We load machine tools, assemble and deburr in small floor-mounted cells, where people now lift the parts by hand.
We need a compact six-axis industrial robot arm for them; our control cabinets are already chosen.

1. Volume: 400 arms a year.
2. Payload: 16 kg at the tool flange, with load moments up to 25 N m about J4 and J5 and 10 N m about J6.
3. Reach: 1103 mm from the J1 axis to the wrist centre.
4. Travel: J1 ±170°; J2 90° back and 145° forward of upright; J3 180° up and back and 78° down from square to the lower arm; J4 ±190°; J5 ±140°; J6 ±270°.
5. Speed, J1 to J6: 290, 270, 270, 430, 450 and 730°/s.
6. Repeatability: ±0.02 mm.
7. Every axis must hold its load when power fails.
8. Mass: 160 kg at most, for our cell frames and hoists.
9. Floor plate, existing: 400 mm square, four M16 bolts on a 300 mm square, two 10 mm pins 242 mm apart and 155 mm ahead of the centre.
10. Tools, existing: eight M4 screws on a 64 mm circle, located on a 71 mm spigot. A hose bundle 50 mm thick must pass through the tool flange and along the J4 axis at the elbow.
11. The elbow carries 12 kg of valves on four M8 screws, 33 x 58 mm apart. It needs eight inputs, eight outputs and one 6 mm air line at 6 bar.
12. Supply: 200 V three-phase servo outputs and 24 V for brakes; about 1 kW on average.
13. Surroundings: IP54, unheated halls, 0 to 45 °C.
14. Maker: a machine works with its own foundry. It cuts gears for parallel shafts only, and assembles by hand at benches.

## Design

**1. Reach and the load on the shoulder**

J2 stands 75 mm ahead of J1 and 450 mm up. The lower arm is 440 mm long. The wrist centre lies 555 mm ahead of J3 and 195 mm above it, so the reach is 75 + 440 + √(555² + 195²) = 1103 mm.

The worst static case is the arm stretched level. The payload's 25 N m at J5 puts its centre 0.159 m beyond the wrist centre.

- J2: payload 157 N x 1.187 m = 186 N m; elbow equipment at most 118 N x 0.73 m = 86 N m; the arm's own weight about 280 N m, an estimate. Together 552 N m.
- J3: 117 + 34 + about 95 = 246 N m.

**2. The J3 motor goes to the elbow**

A parallel linkage would let the J3 motor sit low on the turret and relieve J2. But a parallelogram folds flat within 180°, and J3 must turn 258°. So motor and reducer sit on the J3 axis, and J2 carries them. J2 has only 15 N m in hand, and 3 kg more at the elbow would take 13 of them. The links beyond J2 are therefore hollow aluminium castings.

**3. J1 keeps its centre free for cables**

A 130 mm motor on the J1 axis would fill the 108 mm cable bore. The motor lies across the base instead. A 20:103 spur pair turns a level shaft, and a 3:53 hypoid set turns the turret.

The ring gear's teeth run from radius 77 to 98. They can't start further in, because the heads of its M8 screws reach radius 76. At 545 N m the tooth force is 545 / 0.0875 = 6.2 kN, and the plain root stress is 2.9 x 6,230 / (21 x 3.3) = 261 MPa. The set is ordered for 600 N m rated and 1500 N m peak, which its maker has to confirm. Twelve M8 screws grip 12 x 24 kN x 0.12 x 69.5 mm = 2400 N m.

**4. A wrist with a way through it**

J5 and J6 could be driven by nested tubes from motors behind the elbow. Between the 57 mm hose way and the J4 bearing's 90 mm bore there are 16.5 mm a side, too little for two turning tubes with their bearings and a wall. Both motors ride in the forearm instead, and only their leads pass J4.

Two lengthwise shafts drive concentric hypoid rings in a single cheek. The outer ring tilts the head. The inner one turns a cross shaft and a bevel pair for the flange. The price is coupling: the J6 motor also turns with J5. With J5's 24:30 spur pair, J6 would reach only about 500 of its 730°/s at 5000 rpm while J5 runs at 450°/s in the adverse sense. So J6 has a 28:26 pair on the same centres: (450 + 1.75 x 730) / 6 x 18 x 26 / 28 = 4812 rpm.

**5. What each axis needs and gets**

Torque is motor x ratio x assumed efficiency, rounded down.

| Axis | Static need, N m | Rated, N m | Motor at full speed, rpm |
|---|---|---|---|
| J1 | none on a floor | 8 x 90.98 x 0.75 = 545 | 4400 of 4500 |
| J2 | 552 | 567, the reducer's limit | 4005 of 4500 |
| J3 | 246 | 3.8 x 89 x 0.8 = 270 | 4005 of 4500 |
| J4 | 36: 25 from the load, about 11 from the off-centre forearm and wrist | 0.9 x 61.3 x 0.8 = 44 | 4390 of 5000 |
| J5 | 33: 25 from the load, about 2 from the head's weight, 10 / 1.75 = 6 from J6 | 0.9 x 60 x 0.7 = 37 | 4500 of 5000 |
| J6 | 10 | 0.9 x 29.25 x 0.72 = 18 | 4812 of 5000, with J5 at full speed too |

J2 and J3 use bought 89:1 cycloidal reducers, whose own bearings carry the links. Crossed roller bearings carry the other four axes, since one such bearing takes thrust and tilt in little length. Every motor has a brake; J2's holds 12 x 89 = 1068 N m.

**6. Castings and covers**

- Base: grey iron. Its mass loads no axis.
- Turret: ductile iron. It carries the whole arm, and its mass loads only J1.
- Lower arm, elbow, forearm, wrist and head: aluminium A356, heat-treated to T6. The lower arm's wall is 7 mm, the forearm's 6 mm.
- J2 and J3 motor covers: injection moulded in 3 mm ABS, with steel bushes under the screws.

At 400 a year, sand casting suits these cored shapes. It asks for about 1.5° of draft and 2.5 mm of stock on machined faces. Where two dowels locate a gear cover or the wrist, the second hole is a slot, so an error in their distance can't jam the joint.

**7. Oil in, spray out**

Lip seals run on hardened, ground steel. The aluminium head gets a pressed steel ring for this. Flat joints of the gear rooms take liquid gasket. Rubber grommets close the cable ways in turret, elbow and forearm. The connector panel, whose seat isn't milled, the battery case and the elbow's back plate are set in silicone.

The base's floor is open, and 6 mm channels right across the foot would lead spray to it. So they stop short of the opening, and a closed land at least 20 mm wide rings it, bedded in silicone on the floor plate.

The motor covers have no gaskets, the J2 cover has an open notch for its cables, and the elbow's motor bay is open in front. All six motors are therefore bought to IP65, plugs included, and the covers only shield them.

**8. Cables and hoses**

An 18 mm harness rises through J1, loops to the turret's clamp, climbs the lower arm on two brackets and reaches the elbow. Ties and grommets grip the leads on both sides of each joint that twists them.

At J4 a liner keeps 57 mm free for the user. The four 5 mm motor leads lie round it in a gap of (70 - 59) / 2 = 5.5 mm, in a slack bow that J4 draws straight.

**9. Making**

- Sand cast and milled: base, turret, arm links, gear housings and their covers.
- Turned: hub, flange, guard tubes, seal tracks and spacers.
- Hobbed, case-hardened and ground: all spur gears.
- Laser cut, bent where needed: brackets, clamps, panels, grommets and the shims with screw holes.
- Bought: motors, reducers, bearings, seals, and the hypoid and bevel sets as lapped pairs, which the works can't cut. The two ABS covers must come from an outside moulder.

**10. Assembly and service**

1. Press the guard tube into the base. Bolt hub, bearing and ring gear under the turret, with the outer seal on the ring gear's rim.
2. Lower the turret over the tube. Swing it by hand to reach the collar screws.
3. Fit the J1 gear case with its motor, then the shaft, wheel and cover. The taper bearings' cups are pressed into the bare castings beforehand.
4. Fit hood and connector panel, its leads already tied on. Bolt on the lower arm with both reducers, then the J2 motor.
5. Add the elbow and the J3 motor.
6. Fit the forearm with the J4 bearing, then ring gear, liner and J4 drive.
7. Bolt on the finished wrist, then the plate with the J5 and J6 motors.
8. Lay the harness up the arm, fill the gear rooms, close the covers and set the axes to their drilled marks.

Shims set gear mesh and preload. Two things are awkward: three wrist screws need an offset driver, and lifting the turret means a new outer seal.

**11. Check against the brief**

| Need | Verdict |
|---|---|
| 400 a year | Suits these processes; bench hours not costed |
| 16 kg and wrist moments | Wrist moments met at rest: J4 needs 36 of 44 N m, J5 33 of 37, J6 10 of 18. Carrying 16 kg isn't shown: J2 has 3 % and J3 9 % in hand, on estimated link weights. The links must be weighed before release and, if too heavy, be lightened or get a stronger drive. A working cycle is to be tested |
| Reach | Met, 1103 mm |
| Travel | Met by the joints, harness slack at the ends to be tested; cast stops lie 3 to 6° beyond J2's and J3's ends. Missed is a stop for J1, which has only seats for one. One that leaves the 340° free and withstands a hit at 290°/s must be fitted to every arm, as a runaway J1 would tear its leads; whether the seats allow it is to be checked, since the two screws for its dog on the hub alone span 16 of the 20° left over. It can't keep a runaway load off people within the 340°, so the cell must be fenced. The model below still lacks this stop, the slot for a floor pin and the closure under the hood, both named further down, and can't be released without them |
| Speed | Within each motor's top speed, also with J5 and J6 together. Under full load to be tested: lifting the stretched arm at 270°/s asks 552 x 4.71 / 0.8 = 3.25 kW of J2's 2.5 kW motor, and 246 x 4.71 / 0.8 = 1.45 kW of J3's 1.2 kW one. Both must give this power, and the acceleration on top, for the length of a lift; a larger one at J2 loads only J1, but needs a longer cover and more of the chosen cabinet's output. One at J3 would also eat into J2's 15 N m. |
| ±0.02 mm | To be tested. J1's spur play alone is 0.06 / 103 / 17.7 x 1103 = 0.04 mm at full reach when the load reverses. At the hypoid set's teeth, 0.01 mm alone gives 0.01 / 87.5 x 1103 = 0.13 mm. Neither pair can run without play, so J1 must come to each taught point from the same side, as repeatability is measured; forces that reverse, as in deburring, will still shift the tool |
| Holding without power | Met by calculation: the brakes hold 1068 N m at J2, 445 at J3, 79 at J4, 78 at J5 and 38 at J6, each above the static need |
| 160 kg | Specified at 140 kg, to be confirmed by weighing |
| Floor plate | Bolts met, with 18 mm holes on a 300 mm square. The pin holes lie 242 mm apart and 155 mm ahead, but both are round, so an error in the pins' distance can jam the foot: one must become a slot, which isn't in the model yet. The foot is 340 mm square, but the J1 drive overhangs the plate by 39 mm on one side, its motor's hood by 7 mm in front, and the power socket by 14 mm at the back |
| Tool face and hose way | Met; eight M4 on 64 mm, a 71 mm spigot, and 57 mm free for the 50 mm bundle |
| Elbow equipment and lines | Met; four M8 at 33 x 58 mm, a 24-pin socket for the 16 signals, and a 6 mm air outlet |
| Supply | 200 V motors and 24 V brakes match; 1 kW average to be tested. The chosen cabinets' output currents (J1 and J2 take 11.5 A each, 29 A at peak) and encoder protocol must be compared before motors are ordered |
| IP54, 0 to 45 °C | Missed at the base: the J1 motor's hood ends 20 mm above the foot, and through this gap spray can reach the backs of the sockets. How to close it, and still take out hood and motor, is to be worked out. The rest is to be tested |

The flexing life of the J4 leads is also to be tested, since they have only 0.5 mm of play in their gap.

design.py (build123d, millimetres) builds the pieces and their assembly, and ends with product, the parts list, where each made piece names the folder of its shop programs. Part 1 of 4:

FILE: design.py
"""Six-axis industrial robot arm: 16 kg payload, 1103 mm reach, hollow wrist."""

import math
from bisect import bisect
from dataclasses import dataclass, replace
from functools import cache
from itertools import accumulate

from build123d import *


# ---------------------------------------------------------------- Axes
J2_OUT, J2_UP = 75, 450
ARM_LENGTH, ELBOW_RISE, FOREARM_LENGTH, FLANGE_OUT = 440, 195, 555, 75
J2_POSE, J3_POSE = -11, 4
TRAVEL = {"J1": (-170, 170), "J2": (-90, 145), "J3": (-180, 78), "J4": (-190, 190), "J5": (-140, 140), "J6": (-270, 270)}  # cast stops lie 3 to 6 degrees past the ends of J2 and J3
SPEED = {"J1": 290, "J2": 270, "J3": 270, "J4": 430, "J5": 450, "J6": 730}
J1_BORE, WRIST_BORE = 108, 57

# ---------------------------------------------------------------- Shop sizes
STOCK, DRAFT, LEAD = 2.5, 1.5, 0.5  # machining stock and draft of castings; lead-in of seats
CUTTER = 20  # the end mill that leaves the corners of pockets
SHIM = 0.5  # nominal; each is chosen at assembly, to set a mesh or a preload
NIP = 0.3  # a clamping piece stands so far off its housing, and bears on the bearing's ring alone
LIP_RAMP = (0.8, 3)  # rise and length of the 15 degree lead-in that a seal's lip slides over
DOWEL_SLIP, DOWEL_TRAVEL = 6.03, 0.5  # the hole or slot that a 6 mm dowel slips into, and its room each way along a slot
PITCH = {3: 0.5, 4: 0.7, 5: 0.8, 6: 1, 8: 1.25, 10: 1.5, 12: 1.75}
CLEARANCE = {3: 3.4, 4: 4.5, 5: 5.5, 6: 6.6, 8: 9, 10: 11}
COUNTERBORE = {3: 6, 4: 8, 5: 10, 6: 11, 8: 14, 10: 18}
SCREW_HEAD = {3: (5.5, 2.5), 4: (7, 3), 5: (8.5, 4), 6: (10, 5), 8: (13, 6), 10: (16, 8)}  # ISO 4762: head, key
END_WASHER = {5: (5.3, 15, 2), 8: (8.4, 23, 4), 10: (10.5, 28, 4)}  # DIN 7349 and DIN 6340
KEY = {11: (4, 2.5), 12: (4, 2.5), 14: (5, 3), 19: (6, 3.5), 20: (6, 3.5), 25: (8, 4)}  # DIN 6885 by shaft: width, depth in the shaft
ORIGIN = (0, 0)
CUT, KEEP = Mode.SUBTRACT, Mode.INTERSECT


# ---------------------------------------------------------------- Datums, outlines and features
@dataclass(frozen=True, eq=False)
class Side:
    """A datum face: places on it are (u, v), heights count along its outward normal."""

    plane: Plane
    way: int = 1

    @property
    def normal(self):
        return self.plane.z_dir * self.way

    def point(self, spot=ORIGIN, height=0):
        return self.plane.from_local_coords((*spot, height * self.way))

    def place(self, spot=ORIGIN, height=0):
        return Location(Plane(self.point(spot, height), self.plane.x_dir, self.normal))

    def up(self, height):
        return Side(self.plane.offset(height * self.way), self.way)

    def flipped(self):
        return Side(self.plane, -self.way)


def side(name, level=0):
    """The face that looks along "+X", "-Y" and so on; (u, v) are the two other coordinates in their order."""
    plane, sign = {"X": (Plane.YZ, 1), "Y": (Plane.XZ, -1), "Z": (Plane.XY, 1)}[name[1]]
    return Side(plane.offset(level * sign), sign * (1 if name[0] == "+" else -1))


def polar(radius, angle, centre=ORIGIN):
    return centre[0] + radius * math.cos(math.radians(angle)), centre[1] + radius * math.sin(math.radians(angle))


def circle_of(count, diameter, first=0, centre=ORIGIN):
    return [polar(diameter / 2, first + k * 360 / count, centre) for k in range(count)]


def rectangle(u0, v0, u1, v1, radius=0):
    return [(u0, v0, radius), (u1, v0, radius), (u1, v1, radius), (u0, v1, radius)]


def outline(corners):
    """A face through corners (u, v) or (u, v, radius)."""
    spots, bends = [Vector(c[0], c[1]) for c in corners], []
    for k, (here, corner) in enumerate(zip(spots, corners)):
        back, ahead = (spots[k - 1] - here).normalized(), (spots[(k + 1) % len(spots)] - here).normalized()
        radius, half = corner[2] if len(corner) > 2 else 0, math.radians(back.get_angle(ahead)) / 2
        run = radius / math.tan(half) if radius else 0
        middle = here + (back + ahead).normalized() * (radius / math.sin(half) - radius) if radius else None
        bends.append((here + back * run, middle, here + ahead * run))
    runs = []
    for (start, middle, end), following in zip(bends, bends[1:] + bends[:1]):
        if middle is not None:
            runs.append(Edge.make_three_point_arc(start, middle, end))
        if (following[0] - end).length > 1e-6:
            runs.append(Edge.make_line(end, following[0]))
    return Face(Wire(runs))


def teardrop(centre, radius, small_centre, small_radius):
    """Two circles and their outer tangents."""
    du, dv = small_centre[0] - centre[0], small_centre[1] - centre[1]
    along, spread = math.degrees(math.atan2(dv, du)), math.degrees(math.acos((radius - small_radius) / math.hypot(du, dv)))
    large = [polar(radius, along + a, centre) for a in (spread, 180, -spread)]
    small = [polar(small_radius, along + a, small_centre) for a in (-spread, 0, spread)]
    return Face(Wire([Edge.make_three_point_arc(*large), Edge.make_line(large[2], small[0]), Edge.make_three_point_arc(*small), Edge.make_line(small[2], large[0])]))


def disc(diameter, centre=ORIGIN):
    return Face(Wire.make_circle(diameter / 2)).translate((*centre, 0))


def sketch_on(datum, shape, height=0):
    face = datum.up(height).plane * (shape if isinstance(shape, Face) else outline(shape))
    return face if face.normal_at().dot(datum.normal) > 0 else -face


def pad(datum, shape, height, draft=0, mode=Mode.ADD):
    """Extrudes an outline outward from a datum, narrowing by the draft."""
    extrude(sketch_on(datum, shape), height, taper=draft, mode=mode)


def blend(datum, sections, mode=Mode.ADD):
    """Lofts straight from outline to outline; sections are (height, outline)."""
    loft([sketch_on(datum, shape, height) for height, shape in sections], ruled=True, mode=mode)


def turn(profile, place=Location(), mode=Mode.ADD):
    """Revolves corners (radius, height) about the z axis of a place."""
    revolve(place * (Plane.XZ * outline(profile)), Axis(place), mode=mode)


def blend_in(radius):
    """Rounds the root of the feature just added."""
    fillet(edges(Select.NEW), radius)


def cup(datum, corners, height, draft, radius):
    """A drafted block with its far edge rounded."""
    with BuildPart() as block:
        pad(datum, corners, height, draft)
        fillet(block.faces().sort_by(Axis(datum.place()))[-1].edges(), radius)
    return block.part


def inset(corners, less):
    return Face(outline(corners).outer_wire().offset_2d(-less))


def stepped(outside, inside=()):
    """The half section of a turned piece from steps (diameter, from, to); the ends of both get a lead-in."""
    def flank(steps, way):
        spots = [(d / 2, z) for d, *ends in steps for z in ends]
        (r0, z0), (r1, z1) = spots[0], spots[-1]
        return [(r0 - way * LEAD, z0), (r0, z0 + LEAD), *spots[1:-1], (r1, z1 - LEAD), (r1 - way * LEAD, z1)]

    return flank(outside, 1) + (flank(inside, -1)[::-1] if inside else [(0, outside[-1][2]), (0, outside[0][1])])


def ramped(profile):
    """Gives the far end of a stepped half section the lead-in for a seal's lip."""
    end = max(z for _, z in profile)
    k, (rise, length) = [z for _, z in profile].index(end), LIP_RAMP
    radius = profile[k - 1][0]
    return [*profile[:k - 1], (radius, end - length), (radius - rise, end), *profile[k + 1:]]


def tube(bore, diameter, length):
    return [(bore / 2, 0), (diameter / 2, 0), (diameter / 2, length), (bore / 2, length)]


# ---------------------------------------------------------------- Machined features
@dataclass(frozen=True)
class Flat:
    """A face milled right across a box (u0, v0, u1, v1); a walled one ends at the box, with round corners."""

    datum: Side
    box: tuple
    over: float = STOCK + 1
    walled: bool = False

    def solids(self):
        return [Solid.extrude(sketch_on(self.datum, rectangle(*self.box, CUTTER / 2 * self.walled)), self.datum.normal * self.over)]


@dataclass(frozen=True)
class Bore:
    """A round pocket, open already to the diameter "cored", or round an island. A fit has a lead-in."""

    datum: Side
    centre: tuple
    d: float
    depth: float
    cored: float = 0
    island: float = 0
    over: float = STOCK + 1
    fit: bool = False

    def solids(self):
        inner, outer = [(self.island / 2, self.over)], [(self.d / 2, self.over)]
        if self.fit and self.island:
            inner = [(self.island / 2, -LEAD), (self.island / 2 - LEAD, 0), (self.island / 2 - LEAD, self.over)]
        elif self.fit:
            outer = [(self.d / 2 + LEAD, self.over), (self.d / 2 + LEAD, 0), (self.d / 2, -LEAD)]
        section = outline([(self.d / 2, -self.depth), (self.island / 2, -self.depth), *inner, *outer])
        return [self.datum.place(self.centre) * Solid.revolve(Plane.XZ * section, 360, Axis.Z)]


@dataclass(frozen=True)
class Holes:
    """Holes of one kind: drilled, pointed (drawn with the drill's cone), flat (bottomed), reamed, or tapped to the depth "thread"."""

    datum: Side
    spots: list
    d: float
    depth: float
    kind: str = "drilled"
    thread: float = 0
    over: float = 0
    fine: float = 0  # the pitch, if it is not the coarse one

    @property
    def pitch(self):
        return self.fine or PITCH[self.d]

    @property
    def drill(self):
        return round(self.d - self.pitch + 0.01, 1) if self.thread else self.d

    def solids(self):
        steps = [(self.d / 2, -self.thread), (self.drill / 2, -self.thread)] if 0 < self.thread < self.depth else []
        tip = self.drill / 2 if steps else self.d / 2
        section = outline([(0, self.over), (self.d / 2, self.over), *steps, (tip, -self.depth), (0, -self.depth - 0.3 * self.d * (self.kind == "pointed"))])
        hole = Solid.revolve(Plane.XZ * section, 360, Axis.Z)
        return [self.datum.place(spot) * hole for spot in self.spots]


@dataclass(frozen=True)
class Slot:
    """A blind slot for the second of two dowels: it points at the first, and fits on its flanks alone, whose width is held within 0.02."""

    datum: Side
    centre: tuple
    toward: tuple
    depth: float
    width: float = DOWEL_SLIP

    @property
    def angle(self):
        return math.degrees(math.atan2(self.toward[1] - self.centre[1], self.toward[0] - self.centre[0]))

    @property
    def ends(self):
        return [polar(way * DOWEL_TRAVEL, self.angle, self.centre) for way in (-1, 1)]

    def solids(self):
        half = self.width / 2
        shape = Pos(self.centre) * Rot(0, 0, self.angle) * outline(rectangle(-half - DOWEL_TRAVEL, -half, half + DOWEL_TRAVEL, half, half))
        return [Solid.extrude(sketch_on(self.datum, shape), self.datum.normal * -self.depth)]


def hole_and_slot(datum, first, second):
    """In a piece that goes on over two pressed dowels: the hole locates it, the slot keeps it from turning."""
    hole = Holes(datum, [first], 6, 10, "reamed")
    return hole, Slot(datum, second, first, hole.depth)


def tapped(datum, spots, size, thread, through=False):
    return Holes(datum, spots, size, thread if through else thread + round(2 * PITCH[size] + 0.3, 1), "tapped", thread)


def port(point, way, depth):
    """An oil port for a taper plug: tapped M8 x 1 at its mouth, and drilled on into a gear room."""
    return Holes(Side(Plane(point, z_dir=way)), [ORIGIN], 8, depth, "tapped", 10.5, over=2, fine=1)


def mark(point, way):
    """A zero mark, drilled from the machined datums: an axis is mastered where its two marks line up."""
    return Holes(Side(Plane(point, z_dir=way)), [ORIGIN], 3, 2, "pointed", over=1)


@dataclass(frozen=True)
class Bolts:
    """Cap screws through a grip into the face "datum": class 12.9, set with a threadlocker that also seals."""

    datum: Side
    spots: list
    size: int
    length: int
    grip: float

    def tapped(self, through=0):
        return tapped(self.datum, self.spots, self.size, through or self.length - self.grip + 1.5 * PITCH[self.size], bool(through))

    def tapped_from_behind(self, wall):
        return tapped(self.datum.up(-wall).flipped(), self.spots, self.size, wall, True)

    def passed(self, sunk=0):
        """Clearance holes in the gripped piece, under counterbores of that depth."""
        seat = self.datum.up(self.grip)
        holes = Holes(seat, self.spots, CLEARANCE[self.size], self.grip)
        return [Holes(seat.up(sunk), self.spots, COUNTERBORE[self.size], sunk, "flat"), holes] if sunk else [holes]

    def notched(self, sunk, ways):
        """Clearance holes near an edge: their counterbores are 4 wider, and open toward the given angles."""
        seat = self.datum.up(self.grip)
        return [Holes(seat.up(sunk), [polar(2, way, spot) for way, spot in zip(ways, self.spots)], COUNTERBORE[self.size] + 4, sunk, "flat"), *self.passed()]

    def some(self, start, end):
        return replace(self, spots=self.spots[start:end])

    def local(self, level=0, way="+Z"):
        """The same pattern in a turned piece's own frame."""
        return replace(self, datum=side(way, level))

    def screws(self, frame=Location()):
        return [frame * self.datum.place(spot, self.grip) * make_screw(self.size, self.length) for spot in self.spots]

    def threads(self):
        """For a bought piece that these screws go into."""
        hole = self.tapped()
        return [thread_of(self.size, self.datum.point(spot), self.datum.point(spot, -hole.thread)) for spot in self.spots]


def thread_of(size, start, end, male=False, fine=0):
    return {"male": male, "d": size, "pitch": fine or PITCH[size], "from": tuple(start), "to": tuple(end)}


def machine(cuts):
    for cut in cuts:
        add(cut.solids(), mode=CUT, clean=False)


def machined(skin, rooms, cuts):
    """A casting: its skin, less the cored rooms, less what is machined."""
    with BuildPart() as casting:
        add(skin)
        for room in rooms:
            add(room, mode=CUT)
        machine(cuts)
    return casting.part


# ---------------------------------------------------------------- Sculpted bodies
def quarter(x, edge, apex, mid, top, power, crease):
    """A quarter of a section: from its widest place, with draft, up to the ridge."""
    wide, high = edge - apex, top - mid
    lean = min(0.04 * abs(high / wide), 0.3)
    fine = []
    for k in range(201):
        across, rise = math.cos(k * math.pi / 400) ** (2 / power) * (k < 200), math.sin(k * math.pi / 400) ** (2 / power)
        rise *= 1 - crease * across
        fine.append(Vector(x, apex + wide * across * (1 - lean * rise), mid + high * rise))
    run = [0, *accumulate((b - a).length for a, b in zip(fine, fine[1:]))]
    marks = [(bisect(run, s := run[-1] * k / 8) - 1, s) for k in range(1, 8)]
    points = [fine[0], *(fine[i] + (fine[i + 1] - fine[i]) * ((s - run[i]) / (run[i + 1] - run[i])) for i, s in marks), fine[-1]]
    ways = [Vector(0, -wide * lean, high).normalized() * (run[-1] / 8), Vector(0, -wide, high * crease).normalized() * (run[-1] / 8)]
    return Edge.make_spline(points, ways, parameters=list(range(9)), scale=False)


def evened(rows, count):
    """Rows at even steps, on curves that pass through the given ones and never overshoot them."""
    steps = [math.hypot(b[0] - a[0], max(abs(v - u) for u, v in zip(a[1:5], b[1:5]))) for a, b in zip(rows, rows[1:])]
    rates = [[(v - u) / h for u, v in zip(a, b)] for a, b, h in zip(rows, rows[1:], steps)]
    slopes = [rates[0], *([2 * p * q / (p + q) if p * q > 0 else 0 for p, q in zip(a, b)] for a, b in zip(rates, rates[1:])), rates[-1]]
    out = []
    for i in range(count):
        s, k = i * sum(steps) / (count - 1), 0
        while k < len(steps) - 1 and s > steps[k]:
            s, k = s - steps[k], k + 1
        t, h = s / steps[k], steps[k]
        out.append([(1 + 2 * t) * (1 - t) ** 2 * a + t * (1 - t) ** 2 * h * p + t * t * (3 - 2 * t) * b + t * t * (t - 1) * h * q for a, b, p, q in zip(rows[k], rows[k + 1], slopes[k], slopes[k + 1])])
    return out


def sculpted(rows, mid, at, count=24, inner_power=8):
    """A smooth solid through rows (along, edge, edge, inner, outer, fullness, ridge, crease), widest at the level mid; flat there if inner is mid."""
    sections = []
    for x, y0, y1, inner, outer, power, ridge, crease in evened(rows, count):
        edges = [quarter(x, y1, ridge, mid, outer, power, crease / 4), quarter(x, y0, ridge, mid, outer, power, crease)]
        if abs(inner - mid) < 1e-6:
            edges.append(Edge.make_line((x, y0, mid), (x, y1, mid)))
        else:
            edges += [quarter(x, y, (y0 + y1) / 2, mid, inner, inner_power, 0) for y in (y0, y1)]
        sections.append(at * Wire(edges))
    return Solid.make_loft(sections)


def hollowed(rows, wall):
    """The rows of the room inside a wall."""
    return [(x, y0 + wall, y1 - wall, inner + wall, outer - wall, *rest) for x, y0, y1, inner, outer, *rest in rows]


# ---------------------------------------------------------------- Sheet metal
@dataclass(frozen=True)
class Panel:
    """A flat field of a bent sheet. A flap hangs on its parent to the left of the line "hinge", along which its u runs."""

    corners: list
    holes: tuple = ()  # (spots, diameter)
    parent: int = 0
    hinge: tuple = ()
    angle: float = 0

    def face(self):
        holes = [disc(d, spot).outer_wire() for spots, d in self.holes for spot in spots]
        return Face(outline(self.corners).outer_wire(), holes)

    def root(self):
        (u0, v0), (u1, v1) = self.hinge
        return Pos(u0, v0) * Rot(0, 0, math.degrees(math.atan2(v1 - v0, u1 - u0))), math.dist(*self.hinge)


@dataclass(frozen=True)
class Sheet:
    """Panels of one thickness, bent at an inner radius of one thickness."""

    thickness: float
    panels: list

    def bend_axis(self, panel):
        return 2 * self.thickness if panel.angle > 0 else -self.thickness

    def frame(self, k):
        if not k:
            return Location()
        panel = self.panels[k]
        rise = self.bend_axis(panel)
        return self.frame(panel.parent) * panel.root()[0] * Pos(0, 0, rise) * Rot(panel.angle, 0, 0) * Pos(0, 0, -rise)

    def folded(self):
        with BuildPart() as sheet:
            for k, panel in enumerate(self.panels):
                if k:
                    root, length = panel.root()
                    root = self.frame(panel.parent) * root
                    axis = Axis((0, 0, self.bend_axis(panel)), (math.copysign(1, panel.angle), 0, 0)).located(root)
                    revolve(root * (Plane.XZ * outline(rectangle(0, 0, length, self.thickness))), axis, abs(panel.angle))
                pad(Side(Plane(self.frame(k))), panel.face(), self.thickness)
        return sheet.part


# ---------------------------------------------------------------- Spur gears
@dataclass(frozen=True)
class Gear:
    """An involute spur gear on a keyed bore; the teeth run from z = 0 to width, a hub may follow."""

    module: float
    teeth: int
    width: float
    bore: int
    hub: tuple = ()  # diameter, length, and the diameter of the land that bears on a bearing's inner ring

    @property
    def backlash(self):
        return 0.015 * self.module

    @property
    def keyway(self):
        """Its width, and how far its roof lies from the axis."""
        width, sunk = KEY[self.bore]
        return width, self.bore / 2 + min(width, 7) - sunk + 0.3

    @property
    def length(self):
        return self.width + (self.hub[1] if self.hub else 0)

    def hub_steps(self):
        return [(self.hub[0], self.width, self.length - 1), (self.hub[2], self.length - 1, self.length)] if self.hub else []

    def profile(self):
        outside = [(self.module * (self.teeth + 2), 0, self.width), *self.hub_steps()]
        return [(d / 2, z) for d, *ends in outside for z in ends] + stepped(outside, [(self.bore, 0, self.length)])[-4:]

    def teeth_outline(self):
        """Involute teeth round the pitch circle; one stands on +x."""
        pitch, pressure = self.module * self.teeth / 2, math.radians(20)
        base, root, top = pitch * math.cos(pressure), pitch - 1.25 * self.module, pitch + self.module

        def half_gap(radius):
            roll = math.acos(min(base / radius, 1))
            return math.degrees((math.pi * self.module / 2 + self.backlash) / (2 * pitch) - math.tan(pressure) + pressure + math.tan(roll) - roll)

        foot, edges = max(root + 0.25 * self.module, base), []
        flank = [(root, 0.7 * half_gap(foot)), *((r, half_gap(r)) for r in (foot, (2 * foot + top) / 3, top))]
        for k in range(self.teeth):
            middle = (k + 0.5) * 360 / self.teeth
            right, left = ([polar(r, middle + way * a) for r, a in flank] for way in (-1, 1))
            edges += [Edge.make_three_point_arc(*right[:0:-1]), Edge.make_line(right[1], right[0]), Edge.make_line(right[0], left[0]), Edge.make_line(*left[:2]),
                      Edge.make_three_point_arc(*left[1:]), Edge.make_line(left[3], polar(top, middle + 360 / self.teeth - flank[3][1]))]
        return Face(Wire(edges))

    def cut(self):
        (width, roof), length = self.keyway, self.length
        with BuildPart() as gear:
            extrude(self.teeth_outline(), self.width, dir=(0, 0, 1), clean=False)
            for diameter, start, end in self.hub_steps():
                extrude(sketch_on(side("+Z", start), disc(diameter)), end - start, clean=False)
            mouth = self.bore / 2 + LEAD
            bore = outline([(0, 0), (mouth, 0), (self.bore / 2, LEAD), (self.bore / 2, length - LEAD), (mouth, length), (0, length)])
            revolve(Plane.XZ * bore, Axis.Z, mode=CUT, clean=False)
            extrude(outline(rectangle(0, -width / 2, roof, width / 2)), length, dir=(0, 0, 1), mode=CUT, clean=False)
        return gear.part


def centres(pinion, wheel):
    return pinion.module * (pinion.teeth + wheel.teeth) / 2


def meshed(place, toward, gear=None):
    """Turns a place about its z until +x, and so a tooth, points at the point "toward"; with a gear, a gap does."""
    seen = (place.inverse() * Pos(toward)).position
    return place * Rot(0, 0, math.degrees(math.atan2(seen.Y, seen.X)) + (180 / gear.teeth if gear else 0))


# ================================================================ Bought parts
@cache
def make_screw(size, length):
    head, key = SCREW_HEAD[size]
    with BuildPart() as screw:
        turn([(0, -length), (0.4 * size, -length), (size / 2, 0.1 * size - length), (size / 2, 0), (head / 2, 0), (head / 2, 0.9 * size), (head / 2 - 0.1 * size, size), (0, size)])
        pad(side("-Z", size), circle_of(6, key / math.cos(math.pi / 6)), 0.55 * size, mode=CUT)
    return screw.part


@cache
def make_ring(bore, diameter, width):
    """A washer, or one ring of a bearing."""
    with BuildPart() as ring:
        turn(tube(bore, diameter, width))
    return ring.part


def make_shim(bore, diameter):
    """A shim ring."""
    return make_ring(bore + 0.1, diameter - 0.1, SHIM)


BUSH_COLLAR = 1


@cache
def make_bush(size, wall):
    """A collared steel bush that takes a screw's force through a plastic wall."""
    with BuildPart() as bush:
        turn([(CLEARANCE[size] / 2, 0), (size / 2 + 1.2, 0), (size / 2 + 1.2, wall), (size + 0.5, wall), (size + 0.5, wall + BUSH_COLLAR), (CLEARANCE[size] / 2, wall + BUSH_COLLAR)])
    return bush.part


def bushed(bolts, wall):
    """The holes for such bushes."""
    return Holes(bolts.datum.up(wall), bolts.spots, bolts.size + 3, wall)


@cache
def make_seal(shaft, diameter, width):
    """A radial shaft seal, DIN 3760, open toward +z."""
    lip, case = shaft / 2, diameter / 2
    with BuildPart() as seal:
        turn([(lip, 0), (case, 0), (case, width), (case - 1.2, width), (case - 1.2, 1.5), (lip + 1.2, 1.5), (lip + 1.2, 0.8 * width), (lip, 0.8 * width)])
    return seal.part


@cache
def make_dowel(diameter, length):
    """Ground to m6, at its upper limit."""
    with BuildPart() as dowel:
        turn(stepped([(diameter + 0.012, 0, length)]))
    return dowel.part


def grommet(corners, thickness, holes):
    """A rubber plate that is pressed into a cable way, seals it and grips the leads: (place, diameter) each. Its slits to the holes are left out, simplified."""
    grown = [(u + math.copysign(SQUEEZE, u - corners[k - 2][0]), v + math.copysign(SQUEEZE, v - corners[k - 2][1]), r + SQUEEZE) for k, (u, v, r) in enumerate(corners)]
    return Sheet(thickness, [Panel(grown, tuple(([at], d) for at, d in holes))])


SQUEEZE = 0.6  # of rubber and foam in their seats


def key_shape(shaft, middle, length, play=0, square=False):
    """The datum and outline of a parallel key that lies along z in the +x side of its shaft."""
    width, sunk = KEY[shaft]
    half = width / 2 - play
    return side("+X", shaft / 2 - sunk), rectangle(-half, middle - length / 2 + play, half, middle + length / 2 - play, 0 if square else half)


@cache
def make_key(shaft, length, square=False):
    with BuildPart() as key:
        pad(*key_shape(shaft, 0, length, 0.01, square), min(KEY[shaft][0], 7))
    return key.part


@dataclass(frozen=True)
class Bearing:
    name: str
    bore: float
    diameter: float
    width: float
    split: float  # the diameter at which its rings part
    grams: int

    def inner(self, cuts=()):
        return machined(make_ring(self.bore, self.split - 0.1, self.width), (), cuts)

    def outer(self, cuts=()):
        return machined(make_ring(self.split + 0.1, self.diameter, self.width), (), cuts)


J1_BEARING = Bearing("crossed roller bearing RU178G 115x240x28, sealed", 115, 240, 28, 178, 6800)
J4_BEARING = Bearing("crossed roller bearing SX011818 90x115x13", 90, 115, 13, 102.5, 400)
J5_BEARING = Bearing("crossed roller bearing 55x120x15, through holes in both rings", 55, 120, 15, 85, 1000)
J6_BEARING = Bearing("crossed roller bearing RA8008 80x96x8", 80, 96, 8, 88, 110)
TAPER_BEARING = Bearing("steep taper roller bearing 31305 25x62x18.25", 25, 62, 18.25, 44, 260)
ANGULAR_BEARING = Bearing("angular contact ball bearing 7904 20x37x9", 20, 37, 9, 28.5, 37)
THRUST_END_BEARING = Bearing("double-row angular contact ball bearing 3203 17x40x17.5", 17, 40, 17.5, 28.5, 96)
NOSE_BEARING = Bearing("drawn cup needle roller bearing HK1816 18x24x16", 18, 24, 16, 17.94, 18)  # its needles run on the hardened shaft


@dataclass(frozen=True)
class Motor:
    """A housed AC servo motor: flange face at z = 0, shaft toward +z, sockets toward +y."""

    name: str
    square: int
    flange: int
    pilot: int
    bolt_circle: int
    bolt: int
    lengths: tuple  # stator, brake, encoder
    shaft: int
    shoulder: int  # where the keyed end starts
    end: int  # and its length
    end_screw: int
    torque: tuple  # rated and peak, N m
    grams: tuple  # stator, rotor, brake, encoder

    @property
    def length(self):
        return sum(self.lengths)

    @property
    def key(self):
        return self.end // 2 * 2 - 2

    def holes(self, centre=ORIGIN):
        return circle_of(4, self.bolt_circle, 45, centre)

    def bolts(self, datum, centre, length):
        return Bolts(datum, self.holes(centre), self.bolt, length, self.flange)

    def socket(self, k):
        """Mouth and direction of the power and brake socket (0) or the encoder socket (1); a small motor has them at its back."""
        across = (2 * k - 1) * 0.14 * self.square
        if self.square < 80:
            return Vector(across, 0, -self.length - 5), Vector(0, 0, -1)
        return Vector(across, 0.46 * self.square, self.lengths[2] / 2 - self.length), Vector(0, 1, 0)

    def body(self):
        half, corner = self.square / 2 - 1, self.bolt_circle * 0.707 - SCREW_HEAD[self.bolt][0] * 0.8 - self.square / 2
        return [(x * u, x * v) for x in (1, -1) for u, v in ((half, -corner), (half, corner), (corner, half), (-corner, half))]

    def stator(self):
        half, journal = self.square / 2, self.shaft + 5
        with BuildPart() as stator:
            pad(side("-Z"), rectangle(-half, -half, half, half, self.bolt * 1.2), self.flange)
            pad(side("-Z"), self.body(), self.lengths[0])
            turn(stepped([(self.pilot, -1, 2.8)]))
            pad(side("-Z", 3), disc(journal + 0.1), self.length, mode=CUT)
            pad(side("-Z", -self.flange), disc(self.square * 0.55 + 1), self.lengths[0], mode=CUT)
            machine([Holes(side("+Z"), self.holes(), CLEARANCE[self.bolt], self.flange)])
        return stator.part

    def rotor(self):
        journal, drum, tip = self.shaft + 5, self.square * 0.55, self.shoulder + self.end
        back, front = 0.5 - self.lengths[0], -self.flange - 0.5
        with BuildPart() as rotor:
            turn(stepped([(journal, 6 - self.length, back), (drum, back, front), (journal, front, self.shoulder), (self.shaft, self.shoulder, tip)]))
            pad(*key_shape(self.shaft, self.shoulder + self.end / 2, self.key), self.shaft, mode=CUT)
            machine([Holes(side("+Z", tip), [ORIGIN], self.end_screw, 2.5 * self.end_screw)])
        return rotor.part

    def threads(self):
        tip = self.shoulder + self.end
        return [thread_of(self.end_screw, (0, 0, tip), (0, 0, tip - 2.5 * self.end_screw))]

    def brake(self):
        with BuildPart() as brake:
            pad(side("-Z", -self.lengths[0]), self.body(), self.lengths[1])
            pad(side("-Z"), disc(self.shaft + 5.1), self.length, mode=CUT)
        return brake.part

    def encoder(self):
        radius, front, back = 0.36 * self.square, self.lengths[2] - self.length, -self.length
        with BuildPart() as encoder:
            turn([(0, back), (radius, back, 4), (radius, front), (self.shaft / 2 + 3, front), (self.shaft / 2 + 3, back + 5), (0, back + 5)])
            for k in (0, 1):
                mouth, way = self.socket(k)
                pad(Side(Plane(mouth, z_dir=-way)), disc(min(0.2 * self.square, 16)), 0.13 * self.square)
        return encoder.part


LARGE_MOTOR = Motor("AC servo motor 130 mm, IP65, 200 V 2.5 kW, to 4500 rpm, with shaft seal, 24 V 12 N m brake and absolute encoder", 130, 12, 110, 145, 8, (102, 30, 26), 19, 26, 19, 8, (8, 20), (4650, 1750, 1300, 300))
MEDIUM_MOTOR = Motor("AC servo motor 90 mm, IP65, 200 V 1.2 kW, to 4500 rpm, with shaft seal, 24 V 5 N m brake and absolute encoder", 90, 9, 80, 100, 6, (102, 34, 26), 14, 24, 19, 5, (3.8, 9.5), (2100, 720, 600, 250))
SMALL_MOTOR = Motor("AC servo motor 60 mm, IP65, 200 V 0.4 kW, to 5000 rpm, with shaft seal, 24 V 1.3 N m brake and absolute encoder", 60, 7, 50, 70, 4, (64, 24, 22), 11, 18, 12.5, 5, (0.9, 2.7), (760, 240, 280, 120))
ARM_FACE, CARRIER_FACE = -100, -76  # y of the faces that the two reducers join


@dataclass(frozen=True)
class Reducer:
    """A two-stage cycloidal reducer with its main bearings and seal. The case's seat is z = 0, the motor stands toward +z."""

    ratio: int
    torque: tuple  # rated and peak, N m
    diameter: int
    spigot: int
    carrier_d: int
    case_screws: tuple  # count, circle, size, length
    carrier_screws: tuple
    motor: Motor
    grams: tuple  # case, carrier, input gear
    wall: int = 14  # of the casting that the carrier is screwed to
    washer: float = 0  # under the carrier's screws, where that casting is aluminium
    rim, sunk, height = 20, 30, CARRIER_FACE - ARM_FACE

    @property
    def name(self):
        return "cycloidal reducer, {} mm, {}:1, {} N m, {} N m peak".format(self.diameter, self.ratio, *self.torque)

    def case_bolts(self, datum, centre=ORIGIN):
        count, circle, size, length = self.case_screws
        return Bolts(datum, circle_of(count, circle, 180 / count, centre), size, length, self.rim - size - 1)

    def carrier_bolts(self, datum, centre=ORIGIN):
        count, circle, size, length = self.carrier_screws
        return Bolts(datum, circle_of(count, circle, 0, centre), size, length, self.wall - 2 + self.washer)

    @property
    def gear_d(self):
        return self.motor.shaft + 11

    @property
    def motor_face(self):
        return ARM_FACE + self.height + 2 + self.motor.shoulder

    def case(self):
        with BuildPart() as case:
            turn(stepped([(self.spigot, -self.sunk, 0), (self.diameter, 0, self.rim)], [(self.gear_d + 1, -self.sunk, 3.5 - self.sunk), (self.carrier_d + 0.2, 3.5 - self.sunk, self.rim)]))
            bolts = self.case_bolts(side("+Z"))
            machine(bolts.passed(self.rim - bolts.grip))
        return case.part

    def carrier(self):
        with BuildPart() as carrier:
            turn(stepped([(self.carrier_d, 3.6 - self.sunk, self.height + 2)], [(self.gear_d + 1, 3.6 - self.sunk, self.height + 2)]))
            machine([self.carrier_bolts(side("+Z", self.height + 2)).tapped()])
        return carrier.part

    def threads(self):
        return self.carrier_bolts(side("+Z", self.height + 2)).threads()

    def input_gear(self):
        """In the motor's frame: a keyed sleeve with the sun pinion at its tip, and a sunk end screw."""
        motor, (width, sunk) = self.motor, KEY[self.motor.shaft]
        start, floor = motor.shoulder, motor.shoulder + motor.end + 1
        with BuildPart() as gear:
            turn(stepped([(self.gear_d, start, start + 52)], [(motor.shaft, start, floor), (CLEARANCE[motor.end_screw], floor, floor + 6), (COUNTERBORE[motor.end_screw], floor + 6, start + 52)]))
            pad(side("+Z", start), rectangle(0, -width / 2, motor.shaft / 2 + width - sunk + 0.3, width / 2), motor.end, mode=CUT)
            for spot in circle_of(14, self.gear_d - 1):
                pad(side("+Z", start + 38), disc(3, spot), 14, mode=CUT)
        return gear.part

    def end_bolt(self):
        return Bolts(side("+Z", self.motor.shoulder + self.motor.end), [ORIGIN], self.motor.end_screw, 20 if self.motor.end_screw > 5 else 16, 7)


J2_REDUCER = Reducer(89, (567, 1417), 159, 136, 118, (16, 147, 6, 25), (9, 84, 10, 30), LARGE_MOTOR, (2600, 3500, 200))
CARRIER_WASHER = (8.4, 16, 1.6)  # ISO 7089, hardened
J3_REDUCER = Reducer(89, (339, 848), 133, 113, 94, (16, 123, 5, 25), (9, 62, 8, 25), MEDIUM_MOTOR, (1600, 2100, 130), 13, CARRIER_WASHER[2])


def face_teeth(count, inner, outer, top, depth, spiral=30):
    """Cuts the gaps of a ring gear whose teeth face +z; their curved flanks are drawn straight."""
    middle = (inner + outer) / 2
    half = 0.36 * math.pi * 2 * inner / count * math.cos(math.radians(spiral))
    gap = Solid.extrude(Plane.YZ * outline([(-half, 0), (-half / 4, -depth), (half / 4, -depth), (half, 0), (half, 1), (-half, 1)]), (1.7 * (outer - inner), 0, 0))
    gap = Pos(middle, 0, top) * Rot(0, 0, spiral) * Pos(-0.85 * (outer - inner), 0, 0) * gap
    add([Rot(0, 0, k * 360 / count) * gap for k in range(count)], mode=CUT)


@dataclass(frozen=True)
class Pinion:
    """The pinion shaft of a lapped hypoid or bevel set: tip at z = 0, keyed and tapped at the far end. Its head is drawn without teeth, as its root cylinder or cone."""

    head: tuple  # diameter over the teeth, length
    collar: tuple  # diameter, where it starts, where its bearing starts
    shank: int
    length: float
    key: tuple  # middle, length
    end_screw: int
    cone: float = 0  # a bevel pinion's diameter at its tip
    shim: float = SHIM  # between collar and bearing
    square_key: bool = False  # it bears over its whole length
    steps: tuple = ()  # diameter and end of each step between collar and shank

    @property
    def root(self):
        return 0.375 * self.head[0]

    @property
    def mounting(self):
        """From its axis to the tips of the ring gear's teeth, in full mesh."""
        return self.root + 0.5

    def shaft(self):
        (head, long), (collar, start, end) = self.head, self.collar
        teeth = [(self.cone / 2, 0), (head / 2, long - 1), (head / 2, long)] if self.cone else [(self.root - LEAD, 0), (self.root, LEAD), (self.root, start - 3)]
        steps = [(collar, end - self.shim), *self.steps, (self.shank, self.length - LEAD)]
        starts = [start, *(to for _, to in steps)]
        spots = [*teeth, *((d / 2, z) for (d, to), begin in zip(steps, starts) for z in (begin, to)), (self.shank / 2 - LEAD, self.length)]
        with BuildPart() as pinion:
            turn([(0, 0), *spots, (0, self.length)])
            pad(*key_shape(self.shank, self.key[0], self.key[1] + KEY[self.shank][0] * self.square_key), self.shank, mode=CUT)
            machine([Holes(side("+Z", self.length), [ORIGIN], self.end_screw, 2.5 * self.end_screw)])
        return pinion.part

    def threads(self):
        return [thread_of(self.end_screw, (0, 0, self.length), (0, 0, self.length - 2.5 * self.end_screw))]


def end_screw(place, size, level):
    """The cap screw that clamps a shaft's stack through a wide washer lying at that level."""
    return place * Pos(0, 0, level + END_WASHER[size][2]) * make_screw(size, END_SCREW_LENGTH[size])


END_SCREW_LENGTH = {5: 12, 8: 20, 10: 25}


@cache
def make_plug(size):
    """A socket screw plug with a collar."""
    with BuildPart() as plug:
        turn([(0, -8), (size / 2, -8), (size / 2, 0), (size / 2 + 2, 0), (size / 2 + 2, 3, 0.8), (0, 3)])
        pad(side("-Z", 3), circle_of(6, 0.58 * size), 5, mode=CUT)
    return plug.part


@cache
def make_port_plug():
    """A taper plug, DIN 906, its top at z = 0; drawn straight."""
    with BuildPart() as plug:
        turn(stepped([(8, -8, 0)]))
        pad(side("-Z"), circle_of(6, 4.6), 4, mode=CUT)
    return plug.part


@cache
def make_socket(bore, flange, length):
    """A keyed round panel socket: flange on z = 0, threaded neck through the panel."""
    with BuildPart() as socket:
        turn(stepped([(bore, -14, 0), (flange, 0, 4), (bore, 4, length)]))
        pad(side("-Z", length), disc(0.7 * bore), length / 2, mode=CUT)
        pad(side("-Z", length), rectangle(0, -1, 0.42 * bore, 1), length / 2, mode=CUT)
    return socket.part


@cache
def make_socket_nut(bore, flange):
    with BuildPart() as nut:
        pad(side("+Z"), circle_of(6, flange + 2), 5)
        pad(side("+Z"), disc(bore), 5, mode=CUT)
    return nut.part


HARNESS_D, TONGUE = 18, 14  # the harness, and the width of the sheet tongues that carry it
STRIP, CLAMP_THICK = 2, 4  # sheet of brackets and retainers, and of the clamps that stand out


@cache
def make_tie(thick):
    """A cable tie round the harness (axis z) and the tongue under it, at -y."""
    wide, radius = TONGUE, HARNESS_D / 2
    loop = lambda more: [(-wide / 2 - more, -radius - thick - more), (wide / 2 + more, -radius - thick - more), (radius + more, -radius / 2), (radius + more, radius + more, radius + more), (-radius - more, radius + more, radius + more), (-radius - more, -radius / 2)]
    with BuildPart() as tie:
        pad(side("+Z", -2), loop(1.2), 4)
        pad(side("+Z", -2.5), rectangle(radius, -3, radius + 5, 3), 5)
        pad(side("+Z", -3), loop(0), 6, mode=CUT)
    return tie.part


# ================================================================ Base and J1
FOOT, FOOT_TOP, FOOT_CORNER, FOOT_RELIEF = 340, 24, 10, 6
FLOOR_BOLTS = [(x, y) for x in (-150, 150) for y in (-150, 150)]
WASHER_SEAT = (32, 1.5)  # diameter and depth; cast, as no cutter passes the tower
FLOOR_PINS = [(155, y) for y in (-121, 121)]
FOOT_NOTCHES = [(-105, -87), (-70, 0), (18, 40)]  # x, from and to
BASE_BACK, BASE_FRONT, BASE_TOP = -165, 148, 252
BASE_PLAN = [(BASE_BACK - 4, -117, 0), (-120, -127, 20), (-34, -127, 2), (-31, -118, 0), (BASE_FRONT, -118, 6), (BASE_FRONT, 114, 6), (87, 134, 20), (-120, 134, 20), (BASE_BACK - 4, 118, 0)]
COLLAR_TOP, HUB_TOP, HUB_D = BASE_TOP + J1_BEARING.width, 306, 200
HUB_SEAT = HUB_TOP + 3  # the top of the hub's spigot, on which the turret stands
OIL_FLOOR, TUBE_SEAT, J1_TUBE_D = 158, 164, 112
J1_PINION, J1_WHEEL = Gear(2, 20, 20, LARGE_MOTOR.shaft), Gear(2, 103, 18, TAPER_BEARING.bore, (40, 12, 33))
J1_HYPOID, J1_HYPOID_TORQUE = (3, 53), (600, 1500)  # teeth; rated and peak N m at the ring gear, to which the set is ordered
J1_SHAFT_AT = (44, 200)  # x, z of the level pinion shaft
J1_MOTOR_AT = polar(centres(J1_PINION, J1_WHEEL), -62.5, J1_SHAFT_AT)
CASE_BACK, CASE_STEP, CASE_FLOOR, CASE_FACE, CASE_NOSE, COVER_FACE = -112, -128, -135, -160, -100, -212  # y, from the inside out but for the nose, the innermost
CASE_RADII, CASE_ROOM, CASE_TOP, SNOUT_D = (125, 40), (109, 24), 317, 74
J1_SPACER, CUP_SEAT, CUP_LIP = 11.75, TAPER_BEARING.diameter - 0.03, 50  # the cups bear on lips of case and cover
J1_PASSAGE, OIL_WALL = 56, 8  # from the gear case's snout into the oil room
J1_SHAFT_TIP, SNOUT_FLOOR, J1_INNER_BEARING = -62, -93, -109  # y
J1_WHEEL_AT = J1_INNER_BEARING - TAPER_BEARING.width - J1_SPACER
J1_OUTER_BEARING = J1_WHEEL_AT - J1_WHEEL.length - J1_SPACER
J1_SHAFT_END = J1_OUTER_BEARING - TAPER_BEARING.width
J1_SHAFT = Pinion((36, 28), (33, 35, J1_SHAFT_TIP - J1_INNER_BEARING), TAPER_BEARING.bore, J1_SHAFT_TIP - J1_SHAFT_END - 1, (J1_SHAFT_TIP - J1_WHEEL_AT + J1_WHEEL.length / 2, 22), 10, square_key=True)
J1_RING = (77, 98, BASE_TOP - J1_SHAFT_AT[1] - J1_SHAFT.mounting)  # teeth from and to radius, height
RING_ROOM_D, RING_ROOM_FLOOR = 2 * (J1_RING[1] + 1), BASE_TOP - J1_RING[2] - 2  # the base's bore round those teeth

J1_SEAL, J1_OUTER_SEAL, J1_WEB = (J1_TUBE_D, 125, 8), (180, 200, 13), 12  # the outer one runs on the ring gear's ground rim, between teeth and bearing
OUTER_SEAL_FLOOR = BASE_TOP - J1_OUTER_SEAL[2] - 1  # z
STOP_SEAT = 245.5  # z
CAP_D, CAP_HEIGHT = 128, 27

COLLAR_BOLTS = Bolts(side("+Z", BASE_TOP), circle_of(12, 217, 15), 8, 30, 19)
J1_RING_BOLTS = Bolts(side("-Z", HUB_SEAT), circle_of(12, 139, 15), 8, 80, HUB_SEAT - BASE_TOP + J1_WEB)
TURRET_DOWEL = [polar(89, 100)]
CASE_BOLTS = Bolts(side("-Y", CASE_BACK), [(-18, 204), (-18, 168), (-14, 128), (14, 110), (106, 212), (106, 178)], 8, 25, 13)
J1_MOTOR_BOLTS = LARGE_MOTOR.bolts(side("+Y", CASE_BACK), J1_MOTOR_AT, 25)
GEAR_COVER_ANGLES = (24, 67, 113, 156, 212, 339)
GEAR_COVER_BOLTS = Bolts(side("-Y", CASE_FACE), [*(polar(117, a, J1_SHAFT_AT) for a in GEAR_COVER_ANGLES), polar(123, 270, J1_SHAFT_AT), polar(32, -90, J1_MOTOR_AT)], 6, 20, 9)
GEAR_COVER_DOWELS = [polar(117, a, J1_SHAFT_AT) for a in (2, 182)]
CAP_BOLTS = Bolts(side("-Y", COVER_FACE), circle_of(3, 98, 90, J1_SHAFT_AT), 5, 16, 6)
OIL_PLUG = (side("-Y", -195), [polar(92, 100, J1_SHAFT_AT)])
J1_PORTS = [  # the drain, and the level plug: the oil stands over the pinion and under the outer seal
    port((x, (CASE_FLOOR + CASE_FACE) / 2, z), (polar(1, angle)[0], 0, polar(1, angle)[1]), 18)
    for centre, radius, angle in ((J1_MOTOR_AT, CASE_RADII[1], -50), (J1_SHAFT_AT, CASE_RADII[0], 167)) for x, z in [polar(radius + 0.5, angle, centre)]]
GREASE_PLUG = (side("+X", J1_BEARING.diameter / 2), [(0, 17)])  # in the bearing's frame
PANEL_THICK = 3
PANEL_BOLTS = Bolts(side("-X", BASE_BACK), [(y, z) for y in (-108, 108) for z in (40, 112, 184)], 6, 14, PANEL_THICK)
EARTH_BOLTS = Bolts(side("-Y", -136), [(-112, 56)], 6, 12, 1.6)
PANEL_SOCKETS = {"Power socket": ((69, 144), 48, 58, 46), "Signal socket": ((18, 156), 28, 36, 40), "Air coupling": ((-20, 160), 13, 18, 30)}  # place, neck, flange, length
BATTERY_AT, BATTERY_SIZE = (-45, 94), (76, 62)
BATTERY_BOLTS = Bolts(side("-X", BASE_BACK - PANEL_THICK), circle_of(4, 124, 45, BATTERY_AT), 3, 6, 3)
BASE_CLAMPS_AT, BASE_CLAMP_HOLES = [(30, 83), (58, 72)], [ORIGIN, (0, 18)]  # for the harness, and for the leads of J2
BASE_CLAMP_BOLTS = Bolts(side("-X", BASE_BACK), [(y + u, z + v) for y, z in BASE_CLAMPS_AT for u, v in BASE_CLAMP_HOLES], 4, 8, PANEL_THICK)

# The sheet hood over the J1 motor: the front leans out, the far cheek follows the base's corner.
HOOD_THICK, HOOD_LEAN, HOOD_HEIGHT = 1.5, 9.5, 154
HOOD_PLACE = Location(Plane((181, CASE_STEP - HOOD_THICK, 44), (0, -1, 0), (-math.cos(math.radians(HOOD_LEAN)), 0, math.sin(math.radians(HOOD_LEAN)))))
HOOD_NEAR, HOOD_FAR = -2 * HOOD_THICK, (-238, -223)  # the far edge at the bottom and at the top
HOOD_NEAR_HOLES, HOOD_FAR_HOLES = [(HOOD_HEIGHT - 43, 23), (HOOD_HEIGHT - 65, 26)], [(26, 50), (90, 60)]
HOOD_FAR_LENGTH, HOOD_WIDTH = math.hypot(HOOD_HEIGHT, HOOD_FAR[0] - HOOD_FAR[1]), HOOD_NEAR - HOOD_FAR[1] - 2
HOOD_BACK_EDGE = [(HOOD_WIDTH - 16, 56), (162, 56), (148, 46), (38, 46), (24, 56), (-22, 56)]  # it steps round the seat for a J1 stop
HOOD = Sheet(HOOD_THICK, [
    Panel([(HOOD_FAR[0], 0), (HOOD_NEAR, 0), (HOOD_NEAR, HOOD_HEIGHT), (HOOD_NEAR - 1, HOOD_HEIGHT), (HOOD_NEAR - 1, HOOD_HEIGHT + 2), (HOOD_FAR[1] + 1, HOOD_HEIGHT + 2), (HOOD_FAR[1] + 1, HOOD_HEIGHT), (HOOD_FAR[1], HOOD_HEIGHT)]),
    Panel([(0, 0), (HOOD_WIDTH, 0), (HOOD_WIDTH, 30), (HOOD_WIDTH - 16, 36), *HOOD_BACK_EDGE], hinge=((HOOD_FAR[1] + 1, HOOD_HEIGHT + 2), (HOOD_NEAR - 1, HOOD_HEIGHT + 2)), angle=87),
    Panel([(0, 0), (HOOD_HEIGHT, 0), (HOOD_HEIGHT, 10), (HOOD_HEIGHT - 32, 36, 4), (HOOD_HEIGHT - 66, 35, 4), (HOOD_HEIGHT - 92, 22), (-2, 30, 2)], ((HOOD_NEAR_HOLES, CLEARANCE[5]),), hinge=((HOOD_NEAR, HOOD_HEIGHT), (HOOD_NEAR, 0)), angle=90),
    Panel([(0, 0), (HOOD_FAR_LENGTH, 0), (HOOD_FAR_LENGTH + 1, 62, 3), (HOOD_FAR_LENGTH - 30, 80, 5), (-4, 60, 5)], ((HOOD_FAR_HOLES, CLEARANCE[5]),), hinge=((HOOD_FAR[0], 0), (HOOD_FAR[1], HOOD_HEIGHT)), angle=68),
])
HOOD_NEAR_SIDE, HOOD_FAR_SIDE = (Side(Plane(HOOD_PLACE * HOOD.frame(k) * Pos(0, 0, HOOD_THICK)), -1) for k in (2, 3))
HOOD_NEAR_BOLTS = Bolts(HOOD_NEAR_SIDE, HOOD_NEAR_HOLES, 5, 14, HOOD_THICK + PANEL_THICK)
HOOD_FAR_BOLTS = Bolts(HOOD_FAR_SIDE, HOOD_FAR_HOLES, 5, 10, HOOD_THICK)
HOOD_PLATE = Sheet(PANEL_THICK, [Panel([(HOOD_HEIGHT - u, v, 2) for u, v in ((20, 3), (20, 22), (36, 34), (66, 33), (88, 19), (88, 3))], ((HOOD_NEAR_HOLES, CLEARANCE[5]),))])
HOOD_PLATE_PLACE = HOOD_NEAR_SIDE.place(ORIGIN, HOOD_THICK + PANEL_THICK) * Rot(180, 0, 0)
PANEL = Sheet(PANEL_THICK, [Panel(rectangle(-116, 31, 116, 193, 6), (
    (PANEL_BOLTS.spots, CLEARANCE[6]), (BASE_CLAMP_BOLTS.spots, CLEARANCE[4]), ([BATTERY_AT], BATTERY_SIZE[0] + 1), *(([at], neck + 0.4) for at, neck, *_ in PANEL_SOCKETS.values())))])
PANEL_CUTS = [BATTERY_BOLTS.local(0, "-Z").tapped(PANEL_THICK)]
BASE_CLAMP = Sheet(CLAMP_THICK, [  # inside the panel: it takes the twist of J1 off the sockets
    Panel([(-TONGUE / 2, -8, 3), (TONGUE / 2, -8, 3), (TONGUE / 2, 32), (-TONGUE / 2, 32)]),
    Panel([(0, 0), (TONGUE, 0), (TONGUE, 82, 3), (0, 82, 3)], hinge=((-TONGUE / 2, 32), (TONGUE / 2, 32)), angle=90),
])
BASE_CLAMP_CUTS = [tapped(side("-Z"), BASE_CLAMP_HOLES, BASE_CLAMP_BOLTS.size, CLAMP_THICK, through=True)]
BASE_CLAMP_PLACES = [side("+X", BASE_BACK).place(at) for at in BASE_CLAMPS_AT]
BASE_TIES = [place * BASE_CLAMP.frame(1) * Location(Plane((TONGUE / 2, v, -HARNESS_D / 2), (1, 0, 0), (0, 1, 0))) for place in BASE_CLAMP_PLACES for v in (64, 76)]


@cache
def base_skin():
    half, corner = FOOT / 2, FOOT / 2 - FOOT_CORNER
    foot = [(k * x, k * y) for k in (1, -1) for x, y in ((half, -corner), (half, corner), (corner, half), (-corner, half))]
    with BuildPart() as tower:
        pad(side("+Z", FOOT_TOP), BASE_PLAN, 230, 1)
        turn([(0, 0), (230, 0), (230, 178), (124, 244), (0, 244)], mode=KEEP)
        pad(side("+X", -200), [(-140, 0), (140, 0), (140, 165), (128, 226), (124, 250), (-140, 250)], 400, mode=KEEP)
        pad(side("+Y", -200), [(BASE_BACK, 0), (170, 0), (170, 172), (117, 250), (BASE_BACK, 250)], 400, mode=KEEP)
    with BuildPart() as base:
        pad(side("-Z", FOOT_TOP), foot, FOOT_TOP + STOCK, 1)
        for relief in (rectangle(-150, -78, 150, 78, 8), *(rectangle(start, low, end, high, 8) for start, end in FOOT_NOTCHES for low, high in ((-180, -105), (115, 180)))):  # they leave a closed land round the open floor
            pad(side("+Z", -STOCK), relief, STOCK + FOOT_RELIEF, 30, CUT)
        for spot in FLOOR_BOLTS:
            pad(side("+Z", FOOT_TOP - WASHER_SEAT[1]), disc(WASHER_SEAT[0], spot), WASHER_SEAT[1], -15, CUT)
        add(tower.part)
        turn([(0, 225), (127, 225), (126, BASE_TOP + 3), (0, BASE_TOP + 3)])  # the collar's seat
        add(cup(side("+Z", 190), [(90, -66), (149, -50, 6), (149, 50, 6), (90, 66)], 57, 3, 2.5))  # seat for the J1 stop
        pad(side("+Z", 160), rectangle(-30, CASE_BACK - STOCK - 2, 120, -60, 6), 85, 1)  # seat of the gear case
        pad(side("-Y", -122), rectangle(-125, 42, -99, 70, 3), 14 + STOCK, DRAFT)  # earth boss
        blend_in(4)
        pad(HOOD_FAR_SIDE.flipped(), [(14, 40, 4), (102, 52, 4), (102, 72, 4), (14, 58, 4)], 22)  # seat of the hood
        blend_in(4)
    return base.part


@cache
def base_rooms():
    """The dry room with the motor bay, and the oil room under the collar."""
    wall = RING_ROOM_D / 2 + OIL_WALL
    with BuildPart() as dry:
        pad(side("+Z", 14), [(-152, -108, 8), (-36, -116, 8), (-36, -104, 0), (136, -104, 8), (136, 101, 8), (85, 121, 12), (-118, 121, 12), (-152, 110, 8)], 230)
        turn([(0, 0), (220, 0), (220, 174), (127, 231), (wall, 231), (wall, RING_ROOM_FLOOR), (104, OIL_FLOOR), (0, OIL_FLOOR)], mode=KEEP)
        pad(side("+X", -200), [(-140, 0), (130, 0), (130, 170), (104, 250), (-140, 250)], 400, mode=KEEP)
        pad(side("+Y", -200), [(-200, 0), (158, 0), (158, 172), (105, 250), (-200, 250)], 400, mode=KEEP)
        pad(side("+Y", -130), [(-38, 96, 8), (28, 96, 8), (28, OIL_FLOOR), (122, OIL_FLOOR, 8), (122, 250), (-38, 250)], 44, mode=CUT)
        pad(side("+Y", -130), disc(J1_PASSAGE + 2 * OIL_WALL, J1_SHAFT_AT), 80, mode=CUT)  # the wall round the pinion's passage
        pad(side("+Z", -10), rectangle(-130, -85, 110, 95, 30), 30)
        pad(side("+Y", -135), rectangle(32, FOOT_TOP, 175, OIL_FLOOR, 5), 240)  # wide enough to draw the motor back and take it out
        pad(side("-X", -140), rectangle(-100, 46, 100, 176, 12), 40)
        pad(side("+Z", OIL_FLOOR - 5), disc(J1_BORE - 2 * STOCK), 30)
    with BuildPart() as oil:
        turn([(0, 178), (64, 178), (66, 175), (94, 175, 6), (96, 225), (96, BASE_TOP + 10), (0, BASE_TOP + 10)])
        pad(side("+Y", -125), rectangle(-40, 160, 125, 216), 35, mode=CUT)
        pad(side("-Y", -70), disc(J1_PASSAGE, J1_SHAFT_AT), 60)
        pad(side("-Y", SNOUT_FLOOR - STOCK), disc(SNOUT_D - 2 * STOCK, J1_SHAFT_AT), 34)
    return dry.part, oil.part


FIXTURE_HOLES = Holes(side("+Z", FOOT_TOP), [(x, y) for x in (-56, 29) for y in (-154, 154)], CLEARANCE[6], FOOT_TOP - FOOT_RELIEF)  # they hold it on the mill
BASE_CUTS = [
    Flat(side("-Z"), (-FOOT / 2, -FOOT / 2, FOOT / 2, FOOT / 2)),
    Holes(side("-Z"), FLOOR_BOLTS, 18, FOOT_TOP),  # for M16 floor bolts
    Holes(side("-Z"), FLOOR_PINS, 10, FOOT_TOP, "reamed"),  # for the pins of the floor plate
    Bore(side("+Z", BASE_TOP + 3), ORIGIN, J1_BEARING.diameter + 0.12, 3, 190, fit=True),
    Bore(side("+Z", BASE_TOP), ORIGIN, J1_OUTER_SEAL[1], BASE_TOP - OUTER_SEAL_FLOOR, 190, over=1, fit=True),
    Bore(side("+Z", OUTER_SEAL_FLOOR), ORIGIN, RING_ROOM_D, OUTER_SEAL_FLOOR - RING_ROOM_FLOOR, 190, over=1),
    Bore(side("+Z", STOP_SEAT), ORIGIN, 320, 0, island=254),
    tapped(side("+Z", STOP_SEAT), [polar(137, a) for a in (-15, 15)], 12, 18),  # for the block of the J1 stop
    Bore(side("+Z", 178), ORIGIN, J1_BORE, 178 - OIL_FLOOR + 1, J1_BORE - 2 * STOCK, over=1),
    Bore(side("+Z", 178), ORIGIN, J1_TUBE_D - 0.1, 178 - TUBE_SEAT, J1_BORE, over=1, fit=True),
    COLLAR_BOLTS.tapped(),
    Flat(side("-Y", CASE_BACK), (-31, FOOT_TOP + 1, 165, 246), 18, walled=True),
    Bore(side("-Y", CASE_BACK), J1_SHAFT_AT, SNOUT_D, SNOUT_FLOOR - CASE_BACK, J1_PASSAGE, over=1, fit=True),
    CASE_BOLTS.tapped(),
    Flat(EARTH_BOLTS.datum, (-130, 38, -94, 74), walled=True),
    EARTH_BOLTS.tapped(),
    PANEL_BOLTS.tapped(),
    HOOD_FAR_BOLTS.tapped(),
    mark((0, 126.2, 249), (0, 1, 0)),
]


def make_base():
    return machined(base_skin(), base_rooms(), [FIXTURE_HOLES, *BASE_CUTS])


def case_outline(radii):
    return teardrop(J1_SHAFT_AT, radii[0], J1_MOTOR_AT, radii[1])


def flat_top(level, height):
    """Takes the crown off the gear case or its cover, to pass under the turret's harness."""
    blend(side("-Y", level), [(-1, rectangle(-100, CASE_TOP + 0.5, 200, 340)), (height, rectangle(-100, CASE_TOP - height * 0.03, 200, 340))], CUT)


@cache
def gear_case_skin():
    with BuildPart() as case:
        pad(side("-Y", CASE_STEP), case_outline([r + 1 for r in CASE_RADII]), CASE_STEP - CASE_FACE + STOCK, DRAFT)
        flat_top(CASE_STEP, 40)
        pad(side("+Y", CASE_STEP), [(-29, 27, 10), (169, 27, 6), (169, 162, 6), (118, 162, 0), (118, 244, 10), (-29, 244, 10)], CASE_BACK - CASE_STEP + STOCK, DRAFT)
        pad(side("+Y", CASE_BACK), disc(SNOUT_D + 2 * STOCK + 1, J1_SHAFT_AT), CASE_NOSE - CASE_BACK + STOCK, DRAFT)
    return case.part


@cache
def gear_case_rooms():
    with BuildPart() as room:
        pad(side("-Y", CASE_FLOOR), case_outline(CASE_ROOM), 35)
        pad(side("-Y", CASE_NOSE + 10), disc(CUP_LIP - 2 * STOCK, J1_SHAFT_AT), 60)
        pad(side("-Y", J1_INNER_BEARING - STOCK), disc(TAPER_BEARING.diameter - 2 * STOCK, J1_SHAFT_AT), 40)
        pad(side("-Y", CASE_BACK + 10), disc(2 * CASE_ROOM[1] - 2, J1_MOTOR_AT), 40)
    return (room.part,)


GEAR_CASE_CUTS = [
    Flat(side("-Y", CASE_FACE), (-85, 46, 173, 322)),
    Bore(side("-Y", CASE_FLOOR), J1_SHAFT_AT, CUP_LIP, CASE_NOSE - CASE_FLOOR + 0.5, CUP_LIP - 2 * STOCK, over=1),
    Bore(side("-Y", CASE_FLOOR), J1_SHAFT_AT, CUP_SEAT, J1_INNER_BEARING - CASE_FLOOR, CUP_LIP, over=1, fit=True),
    *CASE_BOLTS.passed(CASE_BACK - CASE_FLOOR - CASE_BOLTS.grip + 1),
    GEAR_COVER_BOLTS.tapped(),
    Holes(side("-Y", CASE_FACE), GEAR_COVER_DOWELS, 6, 10, "reamed"),
    Bore(side("+Y", CASE_NOSE), J1_SHAFT_AT, SNOUT_D + 14, 0, CUP_LIP - 2 * STOCK),
    Bore(side("+Y", CASE_NOSE), J1_SHAFT_AT, 190, CASE_NOSE - CASE_BACK, island=SNOUT_D - 0.03, fit=True),
    Flat(side("+Y", CASE_BACK), (-40, 16, 180, 162.5), walled=True),
    Bore(side("+Y", CASE_BACK), J1_MOTOR_AT, LARGE_MOTOR.pilot, 3.5, 44, over=1, fit=True),
    J1_MOTOR_BOLTS.some(0, 2).tapped(),
    J1_MOTOR_BOLTS.some(2, 4).tapped(CASE_BACK - CASE_STEP),
    HOOD_NEAR_BOLTS.tapped(),
    *J1_PORTS,
]


def make_gear_case():
    return machined(gear_case_skin(), gear_case_rooms(), GEAR_CASE_CUTS)


@cache
def gear_cover_skin():
    face, height = side("-Y", CASE_FACE), CASE_FACE - COVER_FACE
    with BuildPart() as cover:
        blend(face, [(h, case_outline([r - less for r in CASE_RADII])) for h, less in ((-STOCK, -0.2), (11, 0.3), (height + STOCK, 22))])
        turn([(0, -5), (190, -5), (190, 9), (CAP_D / 2 + 2, height), (CAP_D / 2 + 1, height + STOCK), (0, height + STOCK)], face.place(J1_SHAFT_AT), KEEP)
        flat_top(CASE_FACE + STOCK, 60)
    return cover.part
